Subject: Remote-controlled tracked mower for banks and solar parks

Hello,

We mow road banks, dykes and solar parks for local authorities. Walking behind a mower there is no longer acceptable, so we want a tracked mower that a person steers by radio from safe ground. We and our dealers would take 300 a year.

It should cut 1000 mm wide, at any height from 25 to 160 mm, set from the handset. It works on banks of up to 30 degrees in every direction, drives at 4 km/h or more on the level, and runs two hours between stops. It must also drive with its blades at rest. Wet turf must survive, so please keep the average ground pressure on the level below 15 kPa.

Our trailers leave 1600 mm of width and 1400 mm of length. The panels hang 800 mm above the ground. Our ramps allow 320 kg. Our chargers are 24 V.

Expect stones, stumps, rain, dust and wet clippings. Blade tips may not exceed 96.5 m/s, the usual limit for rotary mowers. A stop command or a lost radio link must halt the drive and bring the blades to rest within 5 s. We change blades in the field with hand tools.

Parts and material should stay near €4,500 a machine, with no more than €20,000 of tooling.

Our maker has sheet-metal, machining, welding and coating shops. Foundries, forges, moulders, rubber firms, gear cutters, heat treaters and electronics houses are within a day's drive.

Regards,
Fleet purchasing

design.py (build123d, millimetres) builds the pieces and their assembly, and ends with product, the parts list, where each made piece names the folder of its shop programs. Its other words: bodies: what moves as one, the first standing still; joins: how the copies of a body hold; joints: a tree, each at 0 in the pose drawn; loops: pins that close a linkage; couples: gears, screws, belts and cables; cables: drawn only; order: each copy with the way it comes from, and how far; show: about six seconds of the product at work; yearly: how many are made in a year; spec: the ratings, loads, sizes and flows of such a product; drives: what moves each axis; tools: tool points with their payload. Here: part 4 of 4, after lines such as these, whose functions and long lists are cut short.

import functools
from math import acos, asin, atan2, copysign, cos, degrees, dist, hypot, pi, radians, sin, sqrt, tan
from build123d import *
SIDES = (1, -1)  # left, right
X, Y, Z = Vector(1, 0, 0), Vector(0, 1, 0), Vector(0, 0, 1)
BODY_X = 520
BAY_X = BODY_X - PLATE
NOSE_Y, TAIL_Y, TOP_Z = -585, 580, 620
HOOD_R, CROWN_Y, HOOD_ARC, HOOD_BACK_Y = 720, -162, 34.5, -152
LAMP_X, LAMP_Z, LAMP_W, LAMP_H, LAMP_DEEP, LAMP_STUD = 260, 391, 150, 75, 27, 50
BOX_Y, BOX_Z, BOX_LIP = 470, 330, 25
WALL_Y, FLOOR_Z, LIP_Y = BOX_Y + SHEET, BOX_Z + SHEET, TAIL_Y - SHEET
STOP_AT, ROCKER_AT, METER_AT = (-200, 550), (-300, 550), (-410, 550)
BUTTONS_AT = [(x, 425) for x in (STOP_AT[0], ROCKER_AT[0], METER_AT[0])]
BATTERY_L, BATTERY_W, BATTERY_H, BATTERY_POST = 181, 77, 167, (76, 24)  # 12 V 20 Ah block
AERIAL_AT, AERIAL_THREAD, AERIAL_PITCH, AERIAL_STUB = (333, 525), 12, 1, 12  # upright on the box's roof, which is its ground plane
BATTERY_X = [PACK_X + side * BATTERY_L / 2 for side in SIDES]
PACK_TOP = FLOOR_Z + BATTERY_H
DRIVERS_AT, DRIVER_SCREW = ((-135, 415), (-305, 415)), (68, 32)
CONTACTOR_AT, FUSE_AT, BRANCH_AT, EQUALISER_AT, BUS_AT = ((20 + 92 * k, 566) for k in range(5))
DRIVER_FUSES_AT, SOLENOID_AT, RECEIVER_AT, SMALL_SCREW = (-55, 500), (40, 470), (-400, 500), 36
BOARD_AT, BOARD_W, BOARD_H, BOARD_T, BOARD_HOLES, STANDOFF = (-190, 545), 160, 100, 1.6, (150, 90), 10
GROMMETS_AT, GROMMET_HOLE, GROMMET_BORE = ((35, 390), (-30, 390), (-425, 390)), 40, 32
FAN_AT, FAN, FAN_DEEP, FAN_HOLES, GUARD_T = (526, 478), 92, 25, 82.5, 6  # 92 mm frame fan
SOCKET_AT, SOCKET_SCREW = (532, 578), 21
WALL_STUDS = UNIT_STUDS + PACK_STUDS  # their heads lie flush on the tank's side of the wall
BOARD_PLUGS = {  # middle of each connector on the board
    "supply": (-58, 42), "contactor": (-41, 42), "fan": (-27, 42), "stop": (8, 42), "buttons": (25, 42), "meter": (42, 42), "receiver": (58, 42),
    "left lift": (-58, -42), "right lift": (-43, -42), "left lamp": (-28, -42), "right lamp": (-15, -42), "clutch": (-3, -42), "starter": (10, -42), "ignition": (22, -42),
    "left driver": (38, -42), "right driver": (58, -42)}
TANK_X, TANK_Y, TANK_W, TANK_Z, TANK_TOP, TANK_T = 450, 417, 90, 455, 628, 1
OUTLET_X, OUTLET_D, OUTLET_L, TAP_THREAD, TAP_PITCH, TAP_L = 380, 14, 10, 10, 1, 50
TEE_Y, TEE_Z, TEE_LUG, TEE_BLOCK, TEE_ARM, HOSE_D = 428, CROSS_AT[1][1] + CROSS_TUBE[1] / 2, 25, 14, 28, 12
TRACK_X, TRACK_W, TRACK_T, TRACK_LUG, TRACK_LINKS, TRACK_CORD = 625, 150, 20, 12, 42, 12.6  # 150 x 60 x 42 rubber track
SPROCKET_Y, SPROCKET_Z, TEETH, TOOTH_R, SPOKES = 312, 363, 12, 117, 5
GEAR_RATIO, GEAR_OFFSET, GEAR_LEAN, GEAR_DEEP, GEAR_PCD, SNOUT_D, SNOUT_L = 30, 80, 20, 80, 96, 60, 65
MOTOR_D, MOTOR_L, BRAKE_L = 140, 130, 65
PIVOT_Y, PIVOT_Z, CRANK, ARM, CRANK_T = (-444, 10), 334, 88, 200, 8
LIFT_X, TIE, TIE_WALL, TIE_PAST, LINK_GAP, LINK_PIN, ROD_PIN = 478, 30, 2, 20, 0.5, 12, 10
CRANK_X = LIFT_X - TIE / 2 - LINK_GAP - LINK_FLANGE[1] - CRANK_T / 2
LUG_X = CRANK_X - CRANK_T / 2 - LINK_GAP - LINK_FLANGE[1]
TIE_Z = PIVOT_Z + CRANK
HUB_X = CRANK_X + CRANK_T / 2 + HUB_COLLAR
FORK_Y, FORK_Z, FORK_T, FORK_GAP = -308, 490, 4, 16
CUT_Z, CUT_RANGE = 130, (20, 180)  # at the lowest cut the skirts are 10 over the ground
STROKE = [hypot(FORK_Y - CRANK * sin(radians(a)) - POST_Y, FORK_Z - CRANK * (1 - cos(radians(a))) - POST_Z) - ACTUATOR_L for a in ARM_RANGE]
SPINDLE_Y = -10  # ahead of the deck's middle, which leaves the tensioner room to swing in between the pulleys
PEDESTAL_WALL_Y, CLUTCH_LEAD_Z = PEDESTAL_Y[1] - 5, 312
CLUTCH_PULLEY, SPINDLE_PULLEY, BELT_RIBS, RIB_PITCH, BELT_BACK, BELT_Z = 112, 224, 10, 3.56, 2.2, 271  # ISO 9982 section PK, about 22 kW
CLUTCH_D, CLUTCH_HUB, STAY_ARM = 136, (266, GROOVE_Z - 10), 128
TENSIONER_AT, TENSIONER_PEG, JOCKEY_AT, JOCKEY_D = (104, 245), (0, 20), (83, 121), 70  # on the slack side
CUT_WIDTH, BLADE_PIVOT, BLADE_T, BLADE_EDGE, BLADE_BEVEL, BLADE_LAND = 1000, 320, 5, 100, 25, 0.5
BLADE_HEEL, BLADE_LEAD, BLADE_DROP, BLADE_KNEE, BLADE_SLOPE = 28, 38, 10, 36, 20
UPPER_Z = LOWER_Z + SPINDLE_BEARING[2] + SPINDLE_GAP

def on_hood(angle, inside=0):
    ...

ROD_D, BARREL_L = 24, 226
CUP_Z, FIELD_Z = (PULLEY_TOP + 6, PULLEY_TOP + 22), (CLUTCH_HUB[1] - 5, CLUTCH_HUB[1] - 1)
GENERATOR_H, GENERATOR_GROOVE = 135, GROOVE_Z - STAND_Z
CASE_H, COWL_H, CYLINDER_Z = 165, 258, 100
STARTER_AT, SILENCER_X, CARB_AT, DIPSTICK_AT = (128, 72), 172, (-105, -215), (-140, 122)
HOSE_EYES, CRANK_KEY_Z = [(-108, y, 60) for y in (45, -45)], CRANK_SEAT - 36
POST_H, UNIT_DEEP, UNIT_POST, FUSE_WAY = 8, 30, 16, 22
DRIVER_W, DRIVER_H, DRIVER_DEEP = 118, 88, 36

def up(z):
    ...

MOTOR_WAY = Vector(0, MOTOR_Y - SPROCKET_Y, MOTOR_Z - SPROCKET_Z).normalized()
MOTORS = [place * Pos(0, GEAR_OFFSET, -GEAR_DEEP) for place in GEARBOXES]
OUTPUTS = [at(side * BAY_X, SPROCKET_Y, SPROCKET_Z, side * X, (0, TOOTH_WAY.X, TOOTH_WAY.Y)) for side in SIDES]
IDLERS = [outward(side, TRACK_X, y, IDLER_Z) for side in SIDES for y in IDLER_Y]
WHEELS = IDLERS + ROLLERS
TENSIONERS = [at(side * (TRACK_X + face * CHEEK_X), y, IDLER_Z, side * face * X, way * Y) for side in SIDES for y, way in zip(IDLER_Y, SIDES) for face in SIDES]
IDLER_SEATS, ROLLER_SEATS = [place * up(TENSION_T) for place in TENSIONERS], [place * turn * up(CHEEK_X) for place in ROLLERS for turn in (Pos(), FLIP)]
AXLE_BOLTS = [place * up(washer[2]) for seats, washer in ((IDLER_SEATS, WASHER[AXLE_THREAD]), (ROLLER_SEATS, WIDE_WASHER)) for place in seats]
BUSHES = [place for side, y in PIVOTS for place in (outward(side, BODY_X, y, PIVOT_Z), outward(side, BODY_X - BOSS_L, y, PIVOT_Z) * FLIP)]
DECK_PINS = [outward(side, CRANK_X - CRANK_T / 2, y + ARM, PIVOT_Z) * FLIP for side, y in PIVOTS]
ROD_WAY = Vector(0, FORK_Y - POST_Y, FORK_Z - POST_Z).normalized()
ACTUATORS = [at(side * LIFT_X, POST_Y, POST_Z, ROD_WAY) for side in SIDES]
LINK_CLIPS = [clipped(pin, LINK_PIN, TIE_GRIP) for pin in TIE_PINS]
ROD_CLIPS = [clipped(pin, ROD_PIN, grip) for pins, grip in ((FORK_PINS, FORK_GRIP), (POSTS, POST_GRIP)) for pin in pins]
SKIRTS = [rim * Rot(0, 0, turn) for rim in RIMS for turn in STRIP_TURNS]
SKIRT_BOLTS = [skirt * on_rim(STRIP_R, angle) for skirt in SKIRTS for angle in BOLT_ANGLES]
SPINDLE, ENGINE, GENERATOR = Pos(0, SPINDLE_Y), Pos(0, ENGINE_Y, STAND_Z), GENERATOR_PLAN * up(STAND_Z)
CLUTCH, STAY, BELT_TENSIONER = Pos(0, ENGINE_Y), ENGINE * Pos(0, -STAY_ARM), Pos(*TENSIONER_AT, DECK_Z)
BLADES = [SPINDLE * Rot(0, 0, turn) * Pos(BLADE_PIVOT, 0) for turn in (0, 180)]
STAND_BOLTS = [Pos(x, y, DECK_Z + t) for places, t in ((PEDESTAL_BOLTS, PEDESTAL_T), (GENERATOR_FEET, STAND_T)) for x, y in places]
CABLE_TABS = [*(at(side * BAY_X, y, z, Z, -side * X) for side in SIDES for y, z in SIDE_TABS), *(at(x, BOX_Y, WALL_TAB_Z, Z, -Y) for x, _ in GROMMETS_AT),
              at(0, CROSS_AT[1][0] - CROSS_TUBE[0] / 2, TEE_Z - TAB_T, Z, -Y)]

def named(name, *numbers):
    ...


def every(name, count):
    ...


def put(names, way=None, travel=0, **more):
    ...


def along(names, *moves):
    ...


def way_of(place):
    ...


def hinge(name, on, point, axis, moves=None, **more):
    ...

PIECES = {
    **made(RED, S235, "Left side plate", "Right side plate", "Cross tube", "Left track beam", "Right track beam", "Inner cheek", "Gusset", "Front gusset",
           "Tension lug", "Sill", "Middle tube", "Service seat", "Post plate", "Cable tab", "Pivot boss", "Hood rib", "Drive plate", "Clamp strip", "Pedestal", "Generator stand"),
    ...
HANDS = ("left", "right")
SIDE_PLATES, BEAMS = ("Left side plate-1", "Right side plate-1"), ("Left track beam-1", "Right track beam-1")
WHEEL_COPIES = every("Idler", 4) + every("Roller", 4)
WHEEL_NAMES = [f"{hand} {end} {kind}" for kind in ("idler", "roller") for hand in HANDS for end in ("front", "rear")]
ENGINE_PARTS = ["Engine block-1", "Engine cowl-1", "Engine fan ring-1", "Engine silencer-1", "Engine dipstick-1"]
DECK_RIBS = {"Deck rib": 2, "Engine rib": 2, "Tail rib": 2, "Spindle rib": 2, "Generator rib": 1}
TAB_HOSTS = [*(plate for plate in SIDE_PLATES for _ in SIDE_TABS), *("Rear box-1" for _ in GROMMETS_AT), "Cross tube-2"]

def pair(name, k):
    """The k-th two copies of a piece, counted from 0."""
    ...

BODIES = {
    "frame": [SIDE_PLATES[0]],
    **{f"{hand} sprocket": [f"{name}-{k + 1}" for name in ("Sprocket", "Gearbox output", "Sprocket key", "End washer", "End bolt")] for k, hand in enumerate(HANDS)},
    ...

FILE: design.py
# Welds are MIG fillets, stitched on the thin sheet; the tank's are TIG seams all round, and the mesh is tacked.
# Every screw and pivot pin in a tapped hole is set with medium thread locker, which is not drawn
JOINS = [[a, b, "weld"] for a, b in [
    *((plate, copy) for plate in SIDE_PLATES for copy in (*every("Cross tube", 2), "Rear box-1")),
    *zip(SIDE_PLATES, BEAMS), *zip(BEAMS, every("Inner cheek", 2)),
    *((gusset, host[k]) for k in range(2) for gusset in (*named("Gusset", 3 * k + 1, 3 * k + 2, 3 * k + 3), f"Front gusset-{k + 1}") for host in (SIDE_PLATES, BEAMS)),
    *((f"Tension lug-{k + 1}", f"Inner cheek-{k // 4 + 1}" if k % 2 else BEAMS[k // 4]) for k in range(8)),
    *((f"Pivot boss-{k + 1}", host) for k in range(4) for host in (SIDE_PLATES[k % 2], f"Sill-{k % 2 + 1}")),
    *((f"Sill-{k + 1}", host) for k in range(2) for host in (SIDE_PLATES[k], "Cross tube-1", "Middle tube-1")),
    *zip(every("Cable tab", len(CABLE_TABS)), TAB_HOSTS), *zip(every("Post plate", 2), SIDE_PLATES),
    *((f"Service seat-{k + 1}", f"Cross tube-{k // 2 + 1}") for k in range(4)),
    *zip(every("Tension rod", 8), every("Tension bracket", 8)),
    *((rib, host) for rib in every("Engine rib", 2) for host in (*every("Deck rib", 2), *every("Spindle rib", 2))),
    *((rib, "Deck rib-2") for rib in every("Tail rib", 2)), ("Generator rib-1", "Engine rib-2"), ("Pedestal wall-1", "Pedestal-1"),
    ("Generator brace-1", "Pedestal-1"), *((nut, "Generator stand-1") for nut in every("Brace nut", 2)),
    *(("Hood-1", copy) for copy in (*every("Hood rib", 2), "Hood mesh-1")),
    *zip(every("Bell crank", 4), every("Crank hub", 4)), *(("Cross shaft-1", copy) for copy in every("Bell crank", 2)),
    *((f"Fork cheek-{k + 1}", f"Tie bar-{k // 2 + 1}") for k in range(4)),
    *(("Deck-1", copy) for name, count in {**DECK_RIBS, "Deck rim": 2, "Deck lug": 4, "Stand nut": len(STAND_BOLTS)}.items() for copy in every(name, count)),
    *((end, copy) for end in every("Tank end", 2) for copy in ("Tank shell-1", "Tank back-1", "Tank top-1")), *zip(every("Tank end", 2), every("Tank ear", 2)),
    ("Tank shell-1", "Tank back-1"), ("Tank back-1", "Tank top-1"), ("Tank shell-1", "Tank top-1"), ("Tank top-1", "Filler neck-1"), *(("Tank shell-1", copy) for copy in every("Fuel outlet", 2)),
]] + [[a, b, "press"] for a, b in [
    *((f"Drive plate stud-{k + 1}", SIDE_PLATES[k // 2]) for k in range(4)),
    *((f"Pivot bush-{k + 1}", f"Pivot boss-{k // 2 + 1}") for k in range(8)),
    *((f"Wheel bearing outer ring-{k + 1}", WHEEL_COPIES[k // 2]) for k in range(16)),
    *zip(every("Link bush", 8), every("Bell crank", 4) + every("Deck lug", 4)),
    *((copy, "Spindle-1") for copy in every("Spindle bearing inner ring", 2)), *((copy, "Deck-1") for copy in every("Cover nut", 2)),
    *((copy, "Rear box-1") for copy in (*every("Wall stud", len(WALL_STUDS)), *every("Panel nut", 6), *every("Tank nut", 4), *every("Standoff", 4))),
]] + [[a, b, "snap"] for a, b in [
    *zip(every("Wheel circlip", 8), WHEEL_COPIES), ("Spindle circlip-1", "Spindle housing-1"),
    *zip(every("Link clip", 4), every("Tie pin", 4)), *zip(every("Actuator clip", 4), every("Fork pin", 2) + every("Actuator post", 2)),
    ("Main switch-1", "Rear panel-1"), ("Battery meter-1", "Rear panel-1"),
]] + [["Battery pad-1", "Battery strap-1", "glue"]]

JOINTS = [
    *(hinge(f"{hand} track", "frame", (side * TRACK_X, SPROCKET_Y, SPROCKET_Z), X, f"{hand} sprocket") for hand, side in zip(HANDS, SIDES)),
    *(hinge(f"{hand} motor", "frame", place.position, X) for hand, place in zip(HANDS, MOTORS)),
    *(hinge(name, "frame", place.position, X) for name, place in zip(WHEEL_NAMES, WHEELS)),
    *(hinge(f"{hand} actuator", "frame", place.position, X) for hand, place in zip(HANDS, ACTUATORS)),
    *({"name": f"{hand} lift", "type": "slide", "on": f"{hand} actuator", "moves": f"{hand} rod", "at": list((place * up(BARREL_L)).position), "axis": list(ROD_WAY),
       "range": [round(end, 1) for end in STROKE]} for hand, place in zip(HANDS, ACTUATORS)),
    hinge("front cranks", "frame", (0, PIVOT_Y[0], PIVOT_Z), X),
    *(hinge(f"{hand} rear crank", "frame", (side * HUB_X, PIVOT_Y[1], PIVOT_Z), X) for hand, side in zip(HANDS, SIDES)),
    *(hinge(f"{hand} tie bar", "front cranks", (side * CRANK_X, PIVOT_Y[0], TIE_Z), X) for hand, side in zip(HANDS, SIDES)),
    hinge("deck", "front cranks", (LUG_X, PIVOT_Y[0] + ARM, PIVOT_Z), X),
    hinge("crankshaft", "deck", ENGINE.position, Z),
    hinge("generator", "deck", GENERATOR.position, Z),
    hinge("tensioner", "deck", (*JOCKEY_AT, BELT_Z), Z),
    hinge("rotor", "deck", (0, SPINDLE_Y, UPPER_Z), Z),
    *(hinge(f"{which} blade", "rotor", (place * up(CUT_Z + BLADE_DROP + BLADE_T / 2)).position, Z, slack=True) for which, place in zip(("first", "second"), BLADES)),
]

LOOPS = [{"between": [a, b], "at": list(point), "axis": list(X)} for hand, side in zip(HANDS, SIDES) for a, b, point in (
    (f"{hand} rod", f"{hand} tie bar", (side * LIFT_X, FORK_Y, FORK_Z)),
    (f"{hand} tie bar", f"{hand} rear crank", (side * CRANK_X, PIVOT_Y[1], TIE_Z)),
    ("deck", f"{hand} rear crank", (side * LUG_X, PIVOT_Y[1] + ARM, PIVOT_Z)))]

COUPLES = [
    *({"follows": f"{hand} motor", "drive": f"{hand} track", "ratio": -GEAR_RATIO, "between": [f"Motor rotor-{k + 1}", f"Gearbox output-{k + 1}"], "unit": True} for k, hand in enumerate(HANDS)),
    *({"follows": name, "drive": f"{HANDS[k // 2 % 2]} track", "between": [WHEEL_COPIES[k], f"Sprocket-{k // 2 % 2 + 1}"], "belt": f"Track-{k // 2 % 2 + 1}"} for k, name in enumerate(WHEEL_NAMES)),
    {"follows": "rotor", "drive": "crankshaft", "between": ["Spindle pulley-1", "Clutch rotor-1"], "belt": "Blade belt-1"},
    {"follows": "tensioner", "drive": "crankshaft", "between": ["Tensioner roller-1", "Clutch rotor-1"], "belt": "Blade belt-1", "crossed": True},
    {"follows": "generator", "drive": "crankshaft", "between": ["Generator rotor-1", "Engine pulley-1"], "belt": "Generator belt-1"},
]


def frame_steps():
    steps = [put(SIDE_PLATES[0]), put([*every("Cross tube", 2), "Rear box-1"], -X, 50), put(SIDE_PLATES[1], -X, 80)]
    for k, side in enumerate(SIDES):
        steps += [put(BEAMS[k], side * X, 50), put(f"Inner cheek-{k + 1}", -Z, 100),
                  put([*named("Gusset", 3 * k + 1, 3 * k + 2, 3 * k + 3), f"Front gusset-{k + 1}"], side * X, 160),
                  put(named("Tension lug", 4 * k + 1, 4 * k + 3), side * X, 40), put(named("Tension lug", 4 * k + 2, 4 * k + 4), -Z, 80),
                  put([f"Sill-{k + 1}", f"Post plate-{k + 1}", *named("Cable tab", *range(4 * k + 1, 4 * k + 5))], -side * X, 60), put(named("Pivot boss", k + 1, k + 3), -side * X, 60)]
    steps += [put("Middle tube-1", Z, 60), put(named("Cable tab", 9, 10, 11, 12), -Y, 40), put(every("Service seat", 4), -Z, 40)]
    steps += [put(f"Pivot bush-{k + 1}", way_of(place), 30) for k, place in enumerate(BUSHES)]
    return steps + [put(every("Wall stud", len(WALL_STUDS)), -Y, 20), put(every("Standoff", 4), -Y, 20), put(every("Tank nut", 4), Y, 20),
                    *(along(named("Panel nut", n, n + 2, n + 4), -Y * 10, Z * 40 * way, Y * 60) for n, way in zip((1, 2), SIDES)), put(every("Grommet", 3), -Y, 20),
                    put("Fuel tee-1", Z, 300), put("Tee screw-1", Z, 300), put("Tee nut-1", -Z, 300)]


def wheel_steps(k):
    out, group = way_of(WHEELS[k]), WHEEL_NAMES[k] + " unit"
    steps = [{"group": group, "steps": [
        put(WHEEL_COPIES[k]), *(put([f"Wheel bearing {which} ring-{n}" for which in ("inner", "outer")], out, 50) for n in (2 * k + 1, 2 * k + 2)),
        put(f"Wheel circlip-{k + 1}", out, 20), put(f"Axle-{k + 1}", -out, 80), put(f"Axle spacer-{k + 1}", out, 40)]},
        put("@" + group, -Z, 200)]
    for n in (2 * k + 1, 2 * k + 2):
        if k < len(IDLERS):
            back = -TENSIONERS[n - 1].x_axis.direction
            inner, outer = ([put(f"Tension {name}-{m}", -back, 100) for name in names] for m, names in ((2 * n - 1, ("nut", "washer")), (2 * n, ("washer", "nut"))))
            steps += [{"group": f"tensioner {n}", "steps": [put(f"Tension bracket-{n}"), put(f"Tension rod-{n}", -back, 20), *inner]}, put(f"@tensioner {n}", back, 220), *outer]
        washer = f"Axle washer-{n}" if k < len(IDLERS) else f"Roller washer-{n - len(IDLER_SEATS)}"
        steps += [put(copy, way_of(AXLE_BOLTS[n - 1]), 40) for copy in (washer, f"Axle bolt-{n}")]
    return steps


def drive_steps(k):
    out, n = SIDES[k] * X, k + 1
    return [put(pair("Drive plate stud", k), -out, 30), put(f"Drive plate-{n}", out, 30), *(put(pair(name, k), out, 30) for name in ("Drive plate washer", "Drive plate nut")),
            along([f"{name}-{n}" for name in ("Gearbox case", "Gearbox output", "Motor stator", "Motor rotor", "Motor brake")], -out * 180, Z * 350),
            put(named("Gearbox bolt", *range(4 * k + 1, 4 * k + 5)), out, 40), put(f"Sprocket key-{n}", OUTPUTS[k].x_axis.direction, 20),
            put(f"Sprocket-{n}", out, 80), put(f"End washer-{n}", out, 20), put(f"End bolt-{n}", out, 40)]


def clip_step(name, places, k):
    return put(f"{name}-{k + 1}", -places[k].x_axis.direction, 20)


def lift_steps():
    steps = [{"group": "front shaft", "steps": [put("Cross shaft-1"), *(put(f"{name}-{k + 1}", side * X, 40) for k, side in enumerate(SIDES) for name in ("Bell crank", "Crank hub", "Link bush"))]}]
    linkage = [put("@front shaft")]
    for k, side in enumerate(SIDES):
        steps += [{"group": f"rear crank {k + 1}", "steps": [put(f"Bell crank-{k + 3}"), *(put(f"{name}-{k + 3}", side * X, 40) for name in ("Crank hub", "Link bush"))]},
                  {"group": f"tie {k + 1}", "steps": [put(f"Tie bar-{k + 1}"), *(put(copy, Z, 80) for copy in pair("Fork cheek", k))]}]
        linkage += [put(f"@tie {k + 1}", side * X, 40), put(f"@rear crank {k + 1}", -side * X, 40), put(named("Tie pin", k + 1, k + 3), side * X, 50),
                    *(clip_step("Link clip", LINK_CLIPS, n) for n in (k, k + 2))]
    steps += [{"group": "linkage", "steps": linkage}, along("@linkage", Z * 70, -Y * 850)]
    for k, side in enumerate(SIDES):
        n = k + 1
        steps += [put(named("Pivot shim", n, n + 2), Z, 40), put(named("Pivot shim", n + 4, n + 6), side * X, 20), put(named("Pivot pin", n, n + 2), side * X, 90),
                  {"group": f"actuator {n}", "steps": [put([f"Actuator case-{n}", f"Actuator rod-{n}"]), put(f"Actuator post-{n}", side * X, 40), clip_step("Actuator clip", ROD_CLIPS, k + 2)]},
                  along(f"@actuator {n}", Z * 35, -side * X * 80, Z * 200), put(f"Post washer-{n}", side * X, 20), put(f"Post bolt-{n}", side * X, 30),
                  put(f"Fork pin-{n}", side * X, 70), clip_step("Actuator clip", ROD_CLIPS, k)]
    return steps


def deck_steps():
    spindle = [put("Spindle housing-1"), put(["Spindle bearing inner ring-1", "Spindle bearing outer ring-1"], Z, 90), put(["Inner spacer-1", "Outer spacer-1"], Z, 70),
               put(["Spindle bearing inner ring-2", "Spindle bearing outer ring-2"], Z, 40), put("Spindle circlip-1", Z, 20), put("Spindle-1", -Z, 140)]
    pedestal = [put("Pedestal-1"), put("Pedestal wall-1", Y, 20), put("Generator brace-1", Z, 20), put("Grommet-4", Y, 20), put("Clutch stay-1", Z, 50), put("Stay nut-1", -Z, 50)]
    engine = [put([*ENGINE_PARTS, "Crankshaft-1"]), put("@pedestal", -Z, 100), put(every("Engine bolt", 4), -Z, 110), put("Crankshaft key-1", X, 20),
              put("Engine pulley-1", -Z, 110), put("Generator belt-1", in_place="wound"),  # endless, hung on its pulley before the clutch's arm and stay shut it in
              put(["Clutch field-1", "Clutch rotor-1"], -Z, 90), put("End washer-5", -Z, 30), put("Crankshaft bolt-1", -Z, 60),
              along("@generator", Z * -10, GENERATOR.x_axis.direction * -60), *(put(every(name, 2), Z, 400) for name in ("Brace washer", "Brace bolt"))]
    generator = [put("Generator stand-1"), put(every("Brace nut", 2), -Z, 20), put(["Generator case-1", "Generator rotor-1"], Z, 60), put(every("Generator bolt", 4), -Z, 120)]
    deck = [put("Deck-1"), *(put(every(name, count), -Z, 120) for name, count in DECK_RIBS.items()),
            put([*every("Deck rim", 2), *every("Stand nut", len(STAND_BOLTS)), *every("Cover nut", 2)], -Z, 120), put(every("Deck lug", 4), Z, 30),
            *(put(named("Link bush", k + 5, k + 7), side * X, 20) for k, side in enumerate(SIDES)),
            put("@spindle", -Z, 180), put(every("Housing bolt", 4), Z, 30), put("Pulley spacer-1", Z, 70), put(["Hub key-1", "Pulley key-1"], X, 20), put("Spindle pulley-1", Z, 70),
            put("End washer-4", Z, 20), put("End bolt-4", Z, 40), put("Rotor hub-1", -Z, 50), put("End washer-3", -Z, 20), put("End bolt-3", -Z, 40),
            put(["Tensioner arm-1", "Tensioner roller-1"], Z, 70), put("Tensioner bolt-1", -Z, 60), put("@engine", Z, 110),
            *(put(every(name, len(STAND_BOLTS)), Z, 400) for name in ("Stand washer", "Stand bolt")),
            put("Blade belt-1", in_place="wound"),  # endless, slipped under the clutch with the tensioner held back
            put("Belt cover-1", -Y, 220), put(every("Cover screw", 2), Z, 400),
            put("@cutter", -Z, 40), put("Guard disc-1", -Z, 30), put(every("Carrier bolt", 4), -Z, 40)]
    cutter = [put("Blade carrier-1"), put(every("Blade", 2), -Z, 20), put(every("Blade bolt", 2), -Z, 50), *(put(every(name, 2), Z, 30) for name in ("Blade washer", "Blade nut"))]
    for k, place in enumerate(SKIRTS):
        deck += [put(f"{name}-{k + 1}", -place.y_axis.direction, 30) for name in ("Skirt", "Clamp strip")]
    for k, place in enumerate(SKIRT_BOLTS):
        deck += [put(f"Skirt bolt-{k + 1}", way_of(place), 30), put(f"Skirt nut-{k + 1}", -way_of(place), 20)]
    groups = {"spindle": spindle, "pedestal": pedestal, "generator": generator, "engine": engine, "cutter": cutter, "deck": deck}
    steps = [*({"group": name, "steps": group} for name, group in groups.items()), put("@deck", -Z, 560)]
    for n, place in enumerate(DECK_PINS, 1):
        steps += [*(along(f"{name}-{n}", way_of(place) * 50, -Y * 80, Z * 350) for name in ("Deck shim", "Deck pin")), along(f"Deck pin nut-{n}", -way_of(place) * 9, -Z * 60)]
    return steps

def body_steps():
    tank = [put("Tank shell-1"), put("Tank back-1", Y, 20), put(every("Fuel outlet", 2), -Z, 20), *(put(f"Tank end-{k + 1}", side * X, 20) for k, side in enumerate(SIDES)), put("Tank top-1", Z, 20),
            put("Filler neck-1", Z, 20), *(put(f"Tank ear-{k + 1}", side * X, 20) for k, side in enumerate(SIDES)), put(every("Fuel tap", 2), -Z, 20)]
    panel = [put("Rear panel-1"), put(["Stop button-1", *every("Green button", 2), "Red button-1", "Main switch-1", "Battery meter-1"], Y, 60), put(every("Button nut", 4), -Y, 60)]
    hood = [put("Hood-1"), put("Hood mesh-1", (0, 0.45, -0.89), 200), *(put(f"Hood rib-{k + 1}", side * X, 20) for k, side in enumerate(SIDES)),
            *(put([f"Lamp {name}-{n}" for name in ("base", "light guide", "lens")], -Y, 30) for n in (1, 2)), put(every("Lamp nut", 4), Y, 30)]
    return [{"group": "tank", "steps": tank}, put("@tank", Z, 260), put(every("Tank screw", 4), -Y, 30), put(["Fuel cap-1", "Cap keys-1"], Z, 40),
            put("Aerial-1", Z, 20), along("Aerial nut-1", -Z * 35, Y * 120),
            along("Fan-1", -X * 40, Y * 120), put(["Fan guard-1", "Charging socket-1"], X, 50), put([*every("Fan screw", 4), *every("Socket screw", 2)], X, 60), put(every("Fan nut", 4), -X, 20),
            *(along(copy, Y * 14, Z * 30, Y * 120) for copy in every("Battery", 2)),
            along("Battery holder-1", Y * 14, Z * 15, Y * 120), {"group": "strap", "steps": [put("Battery strap-1"), put("Battery pad-1", -Y, 90)]}, put("@strap", Y, 120),
            put([*every("Motor driver", 2), "Main fuse-1", "Driver fuses-1", "Starter solenoid-1", "Battery equaliser-1", "Negative bar-1", "Radio receiver-1"], Y, 120),
            along(["Contactor-1", "Branch fuses-1", "Control board-1"], Y * 20, -Z * 10, Y * 100), put([*every("Wall nut", len(WALL_STUDS)), *every("Board screw", 4)], Y, 30),
            {"group": "panel", "steps": panel}, put("@panel", Y, 60), put(every("Panel screw", 6), Y, 20),
            {"group": "hood", "steps": hood}, put("@hood", (0, -0.6, 0.8), 400),
            *(put(named(name, *range(5 * k + 1, 5 * k + 6)), side * X, 20) for k, side in enumerate(SIDES) for name in ("Hood washer", "Hood screw")),
            put(every("Track", 2), in_place="wound")]  # endless, levered over the wheels with the tensioners slack


ORDER = [*frame_steps(), *(step for k in range(len(WHEELS)) for step in wheel_steps(k)), *lift_steps(), *drive_steps(0), *drive_steps(1), *deck_steps(), *body_steps()]


def lead(d, colour, *corners):
    """A cable through corners (x, y, z), or (x, y, z, body) off the frame, bent at four diameters."""
    points = [Vector(*c[:3]) for c in corners]
    bodies = [c[3] if len(c) > 3 else "frame" for c in corners]
    ways = [(b - a).normalized() for a, b in zip(points, points[1:])]
    cuts = [0, *(4 * d * tan(radians(a.get_angle(b)) / 2) for a, b in zip(ways, ways[1:])), 0]
    room = [min(1, 0.97 * (b - a).length / max(p + q, 1)) for a, b, p, q in zip(points, points[1:], cuts, cuts[1:])]
    through = [(bodies[0], points[0], ways[0])]
    for k in range(1, len(ways)):
        cut = cuts[k] * min(room[k - 1], room[k])
        through += [(bodies[k], points[k] - ways[k - 1] * cut, ways[k - 1]), (bodies[k], points[k] + ways[k] * cut, ways[k])]
    through.append((bodies[-1], points[-1], ways[-1]))
    return {"d": d, "finish": f"{colour} rubber", "through": [[body, [round(v, 1) for v in point], [round(v, 3) for v in way]] for body, point, way in through]}


def plug(name, y):
    """Out of a connector of the board, as far back as y."""
    x, z = BOARD_AT[0] - BOARD_PLUGS[name][0], BOARD_AT[1] + BOARD_PLUGS[name][1]
    return [(x, BOX_Y + STANDOFF + BOARD_T, z), (x, y, z)]


def stud(unit, across, deep, y=None, high=0):
    """The tip of a stud on a unit on the wall, and the way back from it to y."""
    tip = (unit[0] + across * UNIT_POST, WALL_Y + deep + POST_H, unit[1] + high)
    return [tip, (tip[0], y, tip[2])] if y else [tip]


def branch(across, way, y):
    """A stud of the branch fuses; way is 1 for the control rail, 0 for the generator and -1 for the starter."""
    return stud(BRANCH_AT, across, UNIT_DEEP, y, way * FUSE_WAY)


def bar(across, y):
    return stud(BUS_AT, across, UNIT_DEEP - 12, y)


def driver(k, across, high, y):
    x, z = DRIVERS_AT[k][0] + across, DRIVERS_AT[k][1] + high * (DRIVER_H / 2 - 7)
    return [(x, WALL_Y + DRIVER_DEEP, z), (x, y, z)]


def grommet(k, across, high, inside, outside):
    x, z = GROMMETS_AT[k][0] + across, GROMMETS_AT[k][1] + high
    return [(x, inside, z), (x, outside, z)]


def behind(place, deep, y, across=0):
    """The terminals at the back of a device in the rear panel, and the way forward from them to y."""
    return [(place[0] + across, y, place[1]), (place[0] + across, TAIL_Y - deep, place[1])]


def pole(k, side):
    return BATTERY_X[k] + side * BATTERY_POST[0], WALL_Y + BATTERY_W / 2 + BATTERY_POST[1], PACK_TOP + 8


def motor_leads(k):
    """Three phases, and one sheath for the Hall sensors and the brake."""
    side, leads = SIDES[k], []
    for n, (d, across, high) in enumerate(((7, -7.5, -7), (7, 0, -10), (7, 7.5, -7), (6, 0, 0))):
        inside, outside, x = 545 + 8 * n, 400 - 8 * (n % 3), side * 222 + across
        terminal = (MOTORS[k] * Pos(side * (10 * n - 15), MOTOR_D / 2 + 14, -MOTOR_L - 22)).position
        leads.append(lead(d, "black", *driver(k, side * (54 - 12 * n), -1, inside), *grommet(2 * k, across, high, inside, outside), (x, outside, GROMMETS_AT[0][1] + high),
                          (x, 310, 455 + high), (x, 262 + high, 585), tuple(terminal + MOTOR_WAY * 55), tuple(terminal)))
    return leads


def along_rail(side, x, y):
    """Across under the tank, up beside it and forward under the top rail."""
    return [(side * x, y, 425), (side * x, y - 20, 598)]


def to_lamp(side):
    return [*along_rail(side, 505, 448), (side * 505, HOOD_BACK_Y - 30, 598), *((side * 505, *on_hood(a, 30)) for a in (12, 24, 33)), (side * 505, NOSE_Y + 35, 420), (side * LAMP_X, NOSE_Y + 35, LAMP_Z), (side * LAMP_X, NOSE_Y + 8, LAMP_Z)]


def to_actuator(k):
    inlet = [(*(ACTUATORS[k] * Pos(0, 50, z)).position, f"{HANDS[k]} actuator") for z in (-20, 22)]
    return [*along_rail(SIDES[k], 495, 440), (SIDES[k] * 495, 110, 598), *inlet]


def on_deck(place, *corners):
    return [(*(place * Pos(*c)).position, "deck") for c in corners]


# Rails
#   24 V, two 12 V 20 Ah batteries that an equaliser keeps level; main fuse 150 A, in 35 mm2
#   28 V from the generator, 90 A, in 25 mm2 behind its own 100 A fuse: it feeds the drives and charges at constant voltage, as does a 5 A mains charger through the socket
#   24 V drive rail behind the contactor, 2 x 65 A and 2 x 100 A peak: an 80 A fuse and 16 mm2 to each motor driver, and 10 mm2 for each phase
#   24 V control rail behind the 15 A branch fuse, which also serves the socket, the main switch and the board's 10 A fuse, 8.3 A: relays, actuators, clutch, lamps, fan, meter,
#     and the coils of contactor and starter solenoid
#   12 V from the lower battery behind the 125 A branch fuse and the solenoid, 100 A for seconds in 25 mm2: the starter, whose lead is dead at other times
#   5 V from the board's converter, 0.2 A: controller and receiver
# Each motor's fourth lead carries five Hall wires and the brake's pair from its driver; the brakes close when the drive rail drops.
# The actuators hang on two relays of the board and stop on their own limit switches. The clutch hangs on a third, which only the radio closes, and never while cranking.
# The stop button lies in the feed of the contactor's coil and of the clutch and ignition relays: it cuts the drives, brakes the blades and earths the ignition, as does a loss of radio.
# A sheath of several cores is drawn as one cable; its plugs, the ties on the cable tabs and the clips of the fuel hoses are left out
CABLES = [
    lead(11, "red", pole(0, -1), pole(1, 1)),
    lead(11, "red", pole(1, -1), (112, 556, 530), *stud(FUSE_AT, 1, UNIT_DEEP, 556)[::-1]),
    lead(11, "red", *stud(FUSE_AT, -1, UNIT_DEEP, 562), *stud(CONTACTOR_AT, 1, UNIT_DEEP + 10, 562, 10)[::-1]),
    lead(11, "black", pole(0, 1), (436, 548, 535), *bar(1, 548)[::-1]),
    lead(11, "red", *stud(CONTACTOR_AT, -1, UNIT_DEEP + 10, 562, 10), *stud(DRIVER_FUSES_AT, 1, UNIT_DEEP, 562, FUSE_WAY / 2)[::-1]),
    lead(11, "red", *stud(FUSE_AT, 1, UNIT_DEEP, 542), *branch(-1, 0, 542)[::-1]),
    lead(8, "red", *stud(DRIVER_FUSES_AT, -1, UNIT_DEEP, 540, -FUSE_WAY / 2), *driver(0, 45, 1, 540)[::-1]),
    lead(8, "red", *stud(DRIVER_FUSES_AT, -1, UNIT_DEEP, 564, FUSE_WAY / 2), (-130, 564, 485), (-215, 564, 485), *driver(1, 45, 1, 564)[::-1]),
    lead(8, "black", *bar(-1, 548), (335, 550, 598), (-90, 550, 598), *driver(0, 25, 1, 550)[::-1]),
    lead(8, "black", *bar(0, 560), (345, 560, 606), (-255, 560, 606), *driver(1, 25, 1, 552)[::-1]),
    *(lead(3, colour, *stud(EQUALISER_AT, across, UNIT_DEEP - 12, 530, -14), (end[0], end[1], 530), end)
      for colour, across, end in (("black", 1, pole(0, 1)), ("grey", 0, pole(0, -1)), ("red", -1, pole(1, -1)))),
    # track motors
    *motor_leads(0), *motor_leads(1),
    lead(4, "grey", *plug("left driver", 520), (-215, 525, 475), *driver(0, -40, 1, 528)[::-1]),
    lead(4, "grey", *plug("right driver", 520), *driver(1, -5, 1, 528)[::-1]),
    # generator, starter, ignition and clutch, each with a loop for the travel of the deck
    lead(9.5, "red", *branch(1, 0, 558), (150, 570, 525), (20, 570, 440), *grommet(1, -5.2, 5.2, 560, 400), (-110, 385, 335), (-196, 350, 335), (-196, 230, 420, "deck"),
         *on_deck(GENERATOR, (85, 35, GENERATOR_H + 7), (25, 35, GENERATOR_H + 7))),
    lead(9.5, "black", *bar(-1, 535), (260, 570, 535), (40, 570, 425), *grommet(1, -5.2, -5.2, 548, 400), (-110, 375, 322), (-184, 345, 322), (-184, 220, 415, "deck"),
         *on_deck(GENERATOR, (85, 15, GENERATOR_H + 7), (25, 15, GENERATOR_H + 7))),
    lead(9.5, "red", pole(0, -1), (275, 552, 535), *branch(1, -1, 552)[::-1]),
    lead(9.5, "red", *branch(-1, -1, 562), *stud(SOLENOID_AT, 1, UNIT_DEEP + 10, 562, 10)[::-1]),
    lead(9.5, "red", *stud(SOLENOID_AT, -1, UNIT_DEEP + 10, 556, 10), *grommet(1, 5.2, 5.2, 556, 385), (-25, 374, 330), (STARTER_AT[0], 374, 330),
         *on_deck(ENGINE, (STARTER_AT[0], 160, 88), (STARTER_AT[0], STARTER_AT[1] + 36, 88))),
    lead(9.5, "black", *bar(0, 535), (280, 571, 525), (55, 571, 415), *grommet(1, 5.2, -5.2, 540, 385), (-30, 364, 316), (STARTER_AT[0] - 12, 364, 316),
         *on_deck(ENGINE, (STARTER_AT[0], 152, 62), (STARTER_AT[0], STARTER_AT[1] + 36, 62))),
    lead(4, "black", *plug("starter", 528), (-100, 532, 470), *stud(SOLENOID_AT, 0, UNIT_DEEP + 10, 535, -14)[::-1]),
    lead(4, "black", *plug("ignition", 522), (-110, 524, 470), *grommet(1, 0, 13, 524, 405), (-70, 385, 345), *on_deck(ENGINE, (-20, 160, 90), (-20, 110, 90))),
    lead(4, "black", *plug("clutch", 526), (-100, 528, 464), *grommet(1, 0, -13, 528, 405), (-110, 402, 306),
         *on_deck(CLUTCH, (0, 190, CLUTCH_LEAD_Z), (0, 110, CLUTCH_LEAD_Z), (0, CLUTCH_D / 2 + 12, sum(FIELD_Z) / 2), (0, CLUTCH_D / 2 - 5.5, sum(FIELD_Z) / 2))),
    # lift and lamps
    lead(6, "black", *plug("left lift", 514), (-130, 518, 468), (-30, 518, 440), *grommet(0, -6, 8, 518, 438), *to_actuator(0)),
    lead(6, "black", *plug("right lift", 512), (-350, 515, 470), (-395, 515, 460), *grommet(2, 6, 8, 515, 435), *to_actuator(1)),
    lead(5, "black", *plug("left lamp", 508), (-120, 513, 468), (-30, 513, 430), *grommet(0, 6, 8, 513, 446), *to_lamp(1)),
    lead(5, "black", *plug("right lamp", 505), (-360, 505, 474), (-440, 505, 460), *grommet(2, -6, 8, 505, 445), *to_lamp(-1)),
    # control
    lead(3, "red", *branch(1, 1, 525), (200, 535, 610), (-296, 535, 610), *behind(ROCKER_AT, 17, 535, 1)),
    lead(3, "red", *plug("supply", 512), (-280, 520, 575), *behind(ROCKER_AT, 17, 535, -1)),
    lead(3, "black", *plug("supply", 505), (-90, 505, 607), (360, 505, 607), *bar(-1, 515)[::-1]),
    lead(4, "black", *plug("contactor", 535), *stud(CONTACTOR_AT, 0, UNIT_DEEP + 10, 538, -22)[::-1]),
    lead(4, "black", *plug("fan", 518), (-120, 518, 612), (470, 510, 605), (470, *FAN_AT), (BAY_X - FAN_DEEP, *FAN_AT)),
    lead(4, "black", *plug("stop", 515), (-110, 515, 575), (-110, 515, 530), *behind(STOP_AT, 42, 515)),  # with a loop, to take the panel off
    *(lead(3, "black", *plug("buttons", 518), (place[0] - 10, 522, 480), *behind(place, 42, 522)) for place in BUTTONS_AT),
    lead(3, "black", *plug("meter", 510), *behind(METER_AT, 18, 530)),
    lead(4, "grey", *plug("receiver", 505), *stud(RECEIVER_AT, 1, 15, 515)[::-1]),
    lead(2, "grey", *stud(RECEIVER_AT, -1, 15, 505), (-400, 528, 604), (290, 528, 604), (310, AERIAL_AT[1], 585), (*AERIAL_AT, 585), (*AERIAL_AT, TOP_Z - AERIAL_STUB)),  # coaxial
    lead(4, "red", (BODY_X - 28, SOCKET_AT[0] + 4, SOCKET_AT[1]), (360, 540, 590), *branch(1, 1, 538)[::-1]),
    lead(4, "black", (BODY_X - 28, SOCKET_AT[0] - 4, SOCKET_AT[1]), *bar(1, 526)[::-1]),
    # fuel hoses: from each tap along the rear cross tube to the tee, and from there in a loop for the travel of the deck through the eyes on the block to the pump on the carburettor
    *(lead(HOSE_D, "black", (side * OUTLET_X, TANK_Y, TANK_Z - OUTLET_L - TAP_L), (side * OUTLET_X, TANK_Y, TEE_Z + TEE_BLOCK / 2),
           *((side * x, TEE_Y, TEE_Z + TEE_BLOCK / 2) for x in (OUTLET_X - 80, TEE_ARM))) for side in SIDES),
    lead(HOSE_D, "black", (0, TEE_Y, TEE_Z + TEE_BLOCK / 2 + TEE_ARM), (0, TEE_Y, 436), (-150, 440, 436),
         *on_deck(ENGINE, *((HOSE_EYES[0][0], y, HOSE_EYES[0][2]) for y in (140, -90)), (CARB_AT[0], -150, 14), (*CARB_AT, 14), (*CARB_AT, CYLINDER_Z - 45))),
]


product = {
    "name": "Tracked radio-controlled mower",
    "yearly": 300,
    "pieces": PIECES,
    "bodies": BODIES,
    "joins": JOINS,
    "joints": JOINTS,
    "loops": LOOPS,
    "couples": COUPLES,
    "drives": [
        *({"joint": f"{hand} track", "by": [f"Motor stator-{k + 1}", f"Motor rotor-{k + 1}"], "rated": 97, "peak": 150, "speed": 654, "brake": True} for k, hand in enumerate(HANDS)),
        *({"joint": f"{hand} lift", "by": [f"Actuator case-{k + 1}", f"Actuator rod-{k + 1}"], "rated": 1500, "peak": 2000, "speed": 7, "brake": True} for k, hand in enumerate(HANDS)),
        {"joint": "crankshaft", "by": ["Engine block-1", "Crankshaft-1"], "rated": 40, "peak": 44, "speed": 21000},
    ],
    "tools": [{"on": "Blade carrier-1", "at": [0, SPINDLE_Y, CUT_Z], "payload_kg": 0}],
    "cables": CABLES,
    "order": ORDER,
    "show": [
        {"move": {"left lift": round(STROKE[1], 1)}, "seconds": 1},
        {"move": {"left lift": -40, "crankshaft": -720}, "seconds": 1.5},
        {"move": {"left track": 360, "right track": 360, "crankshaft": -2880}, "seconds": 2.5, "steady": True},
        {"move": {"left track": 540, "right track": 180, "crankshaft": -3600, "left lift": 0}, "seconds": 1.5},
    ],
    "spec": {"size": [1400, 1220, None], "grams": 248000, "volts": 24,
             # the motors' peak at the sprockets, and the pull of a blade at 1781 rpm, rounded up
             "loads": [*({"joint": f"{hand} track", "newton_metres": 150} for hand in HANDS),
                       *({"on": f"Blade bolt-{k + 1}", "newtons": 6700, "way": [side, 0, 0]} for k, side in enumerate(SIDES))]},
}
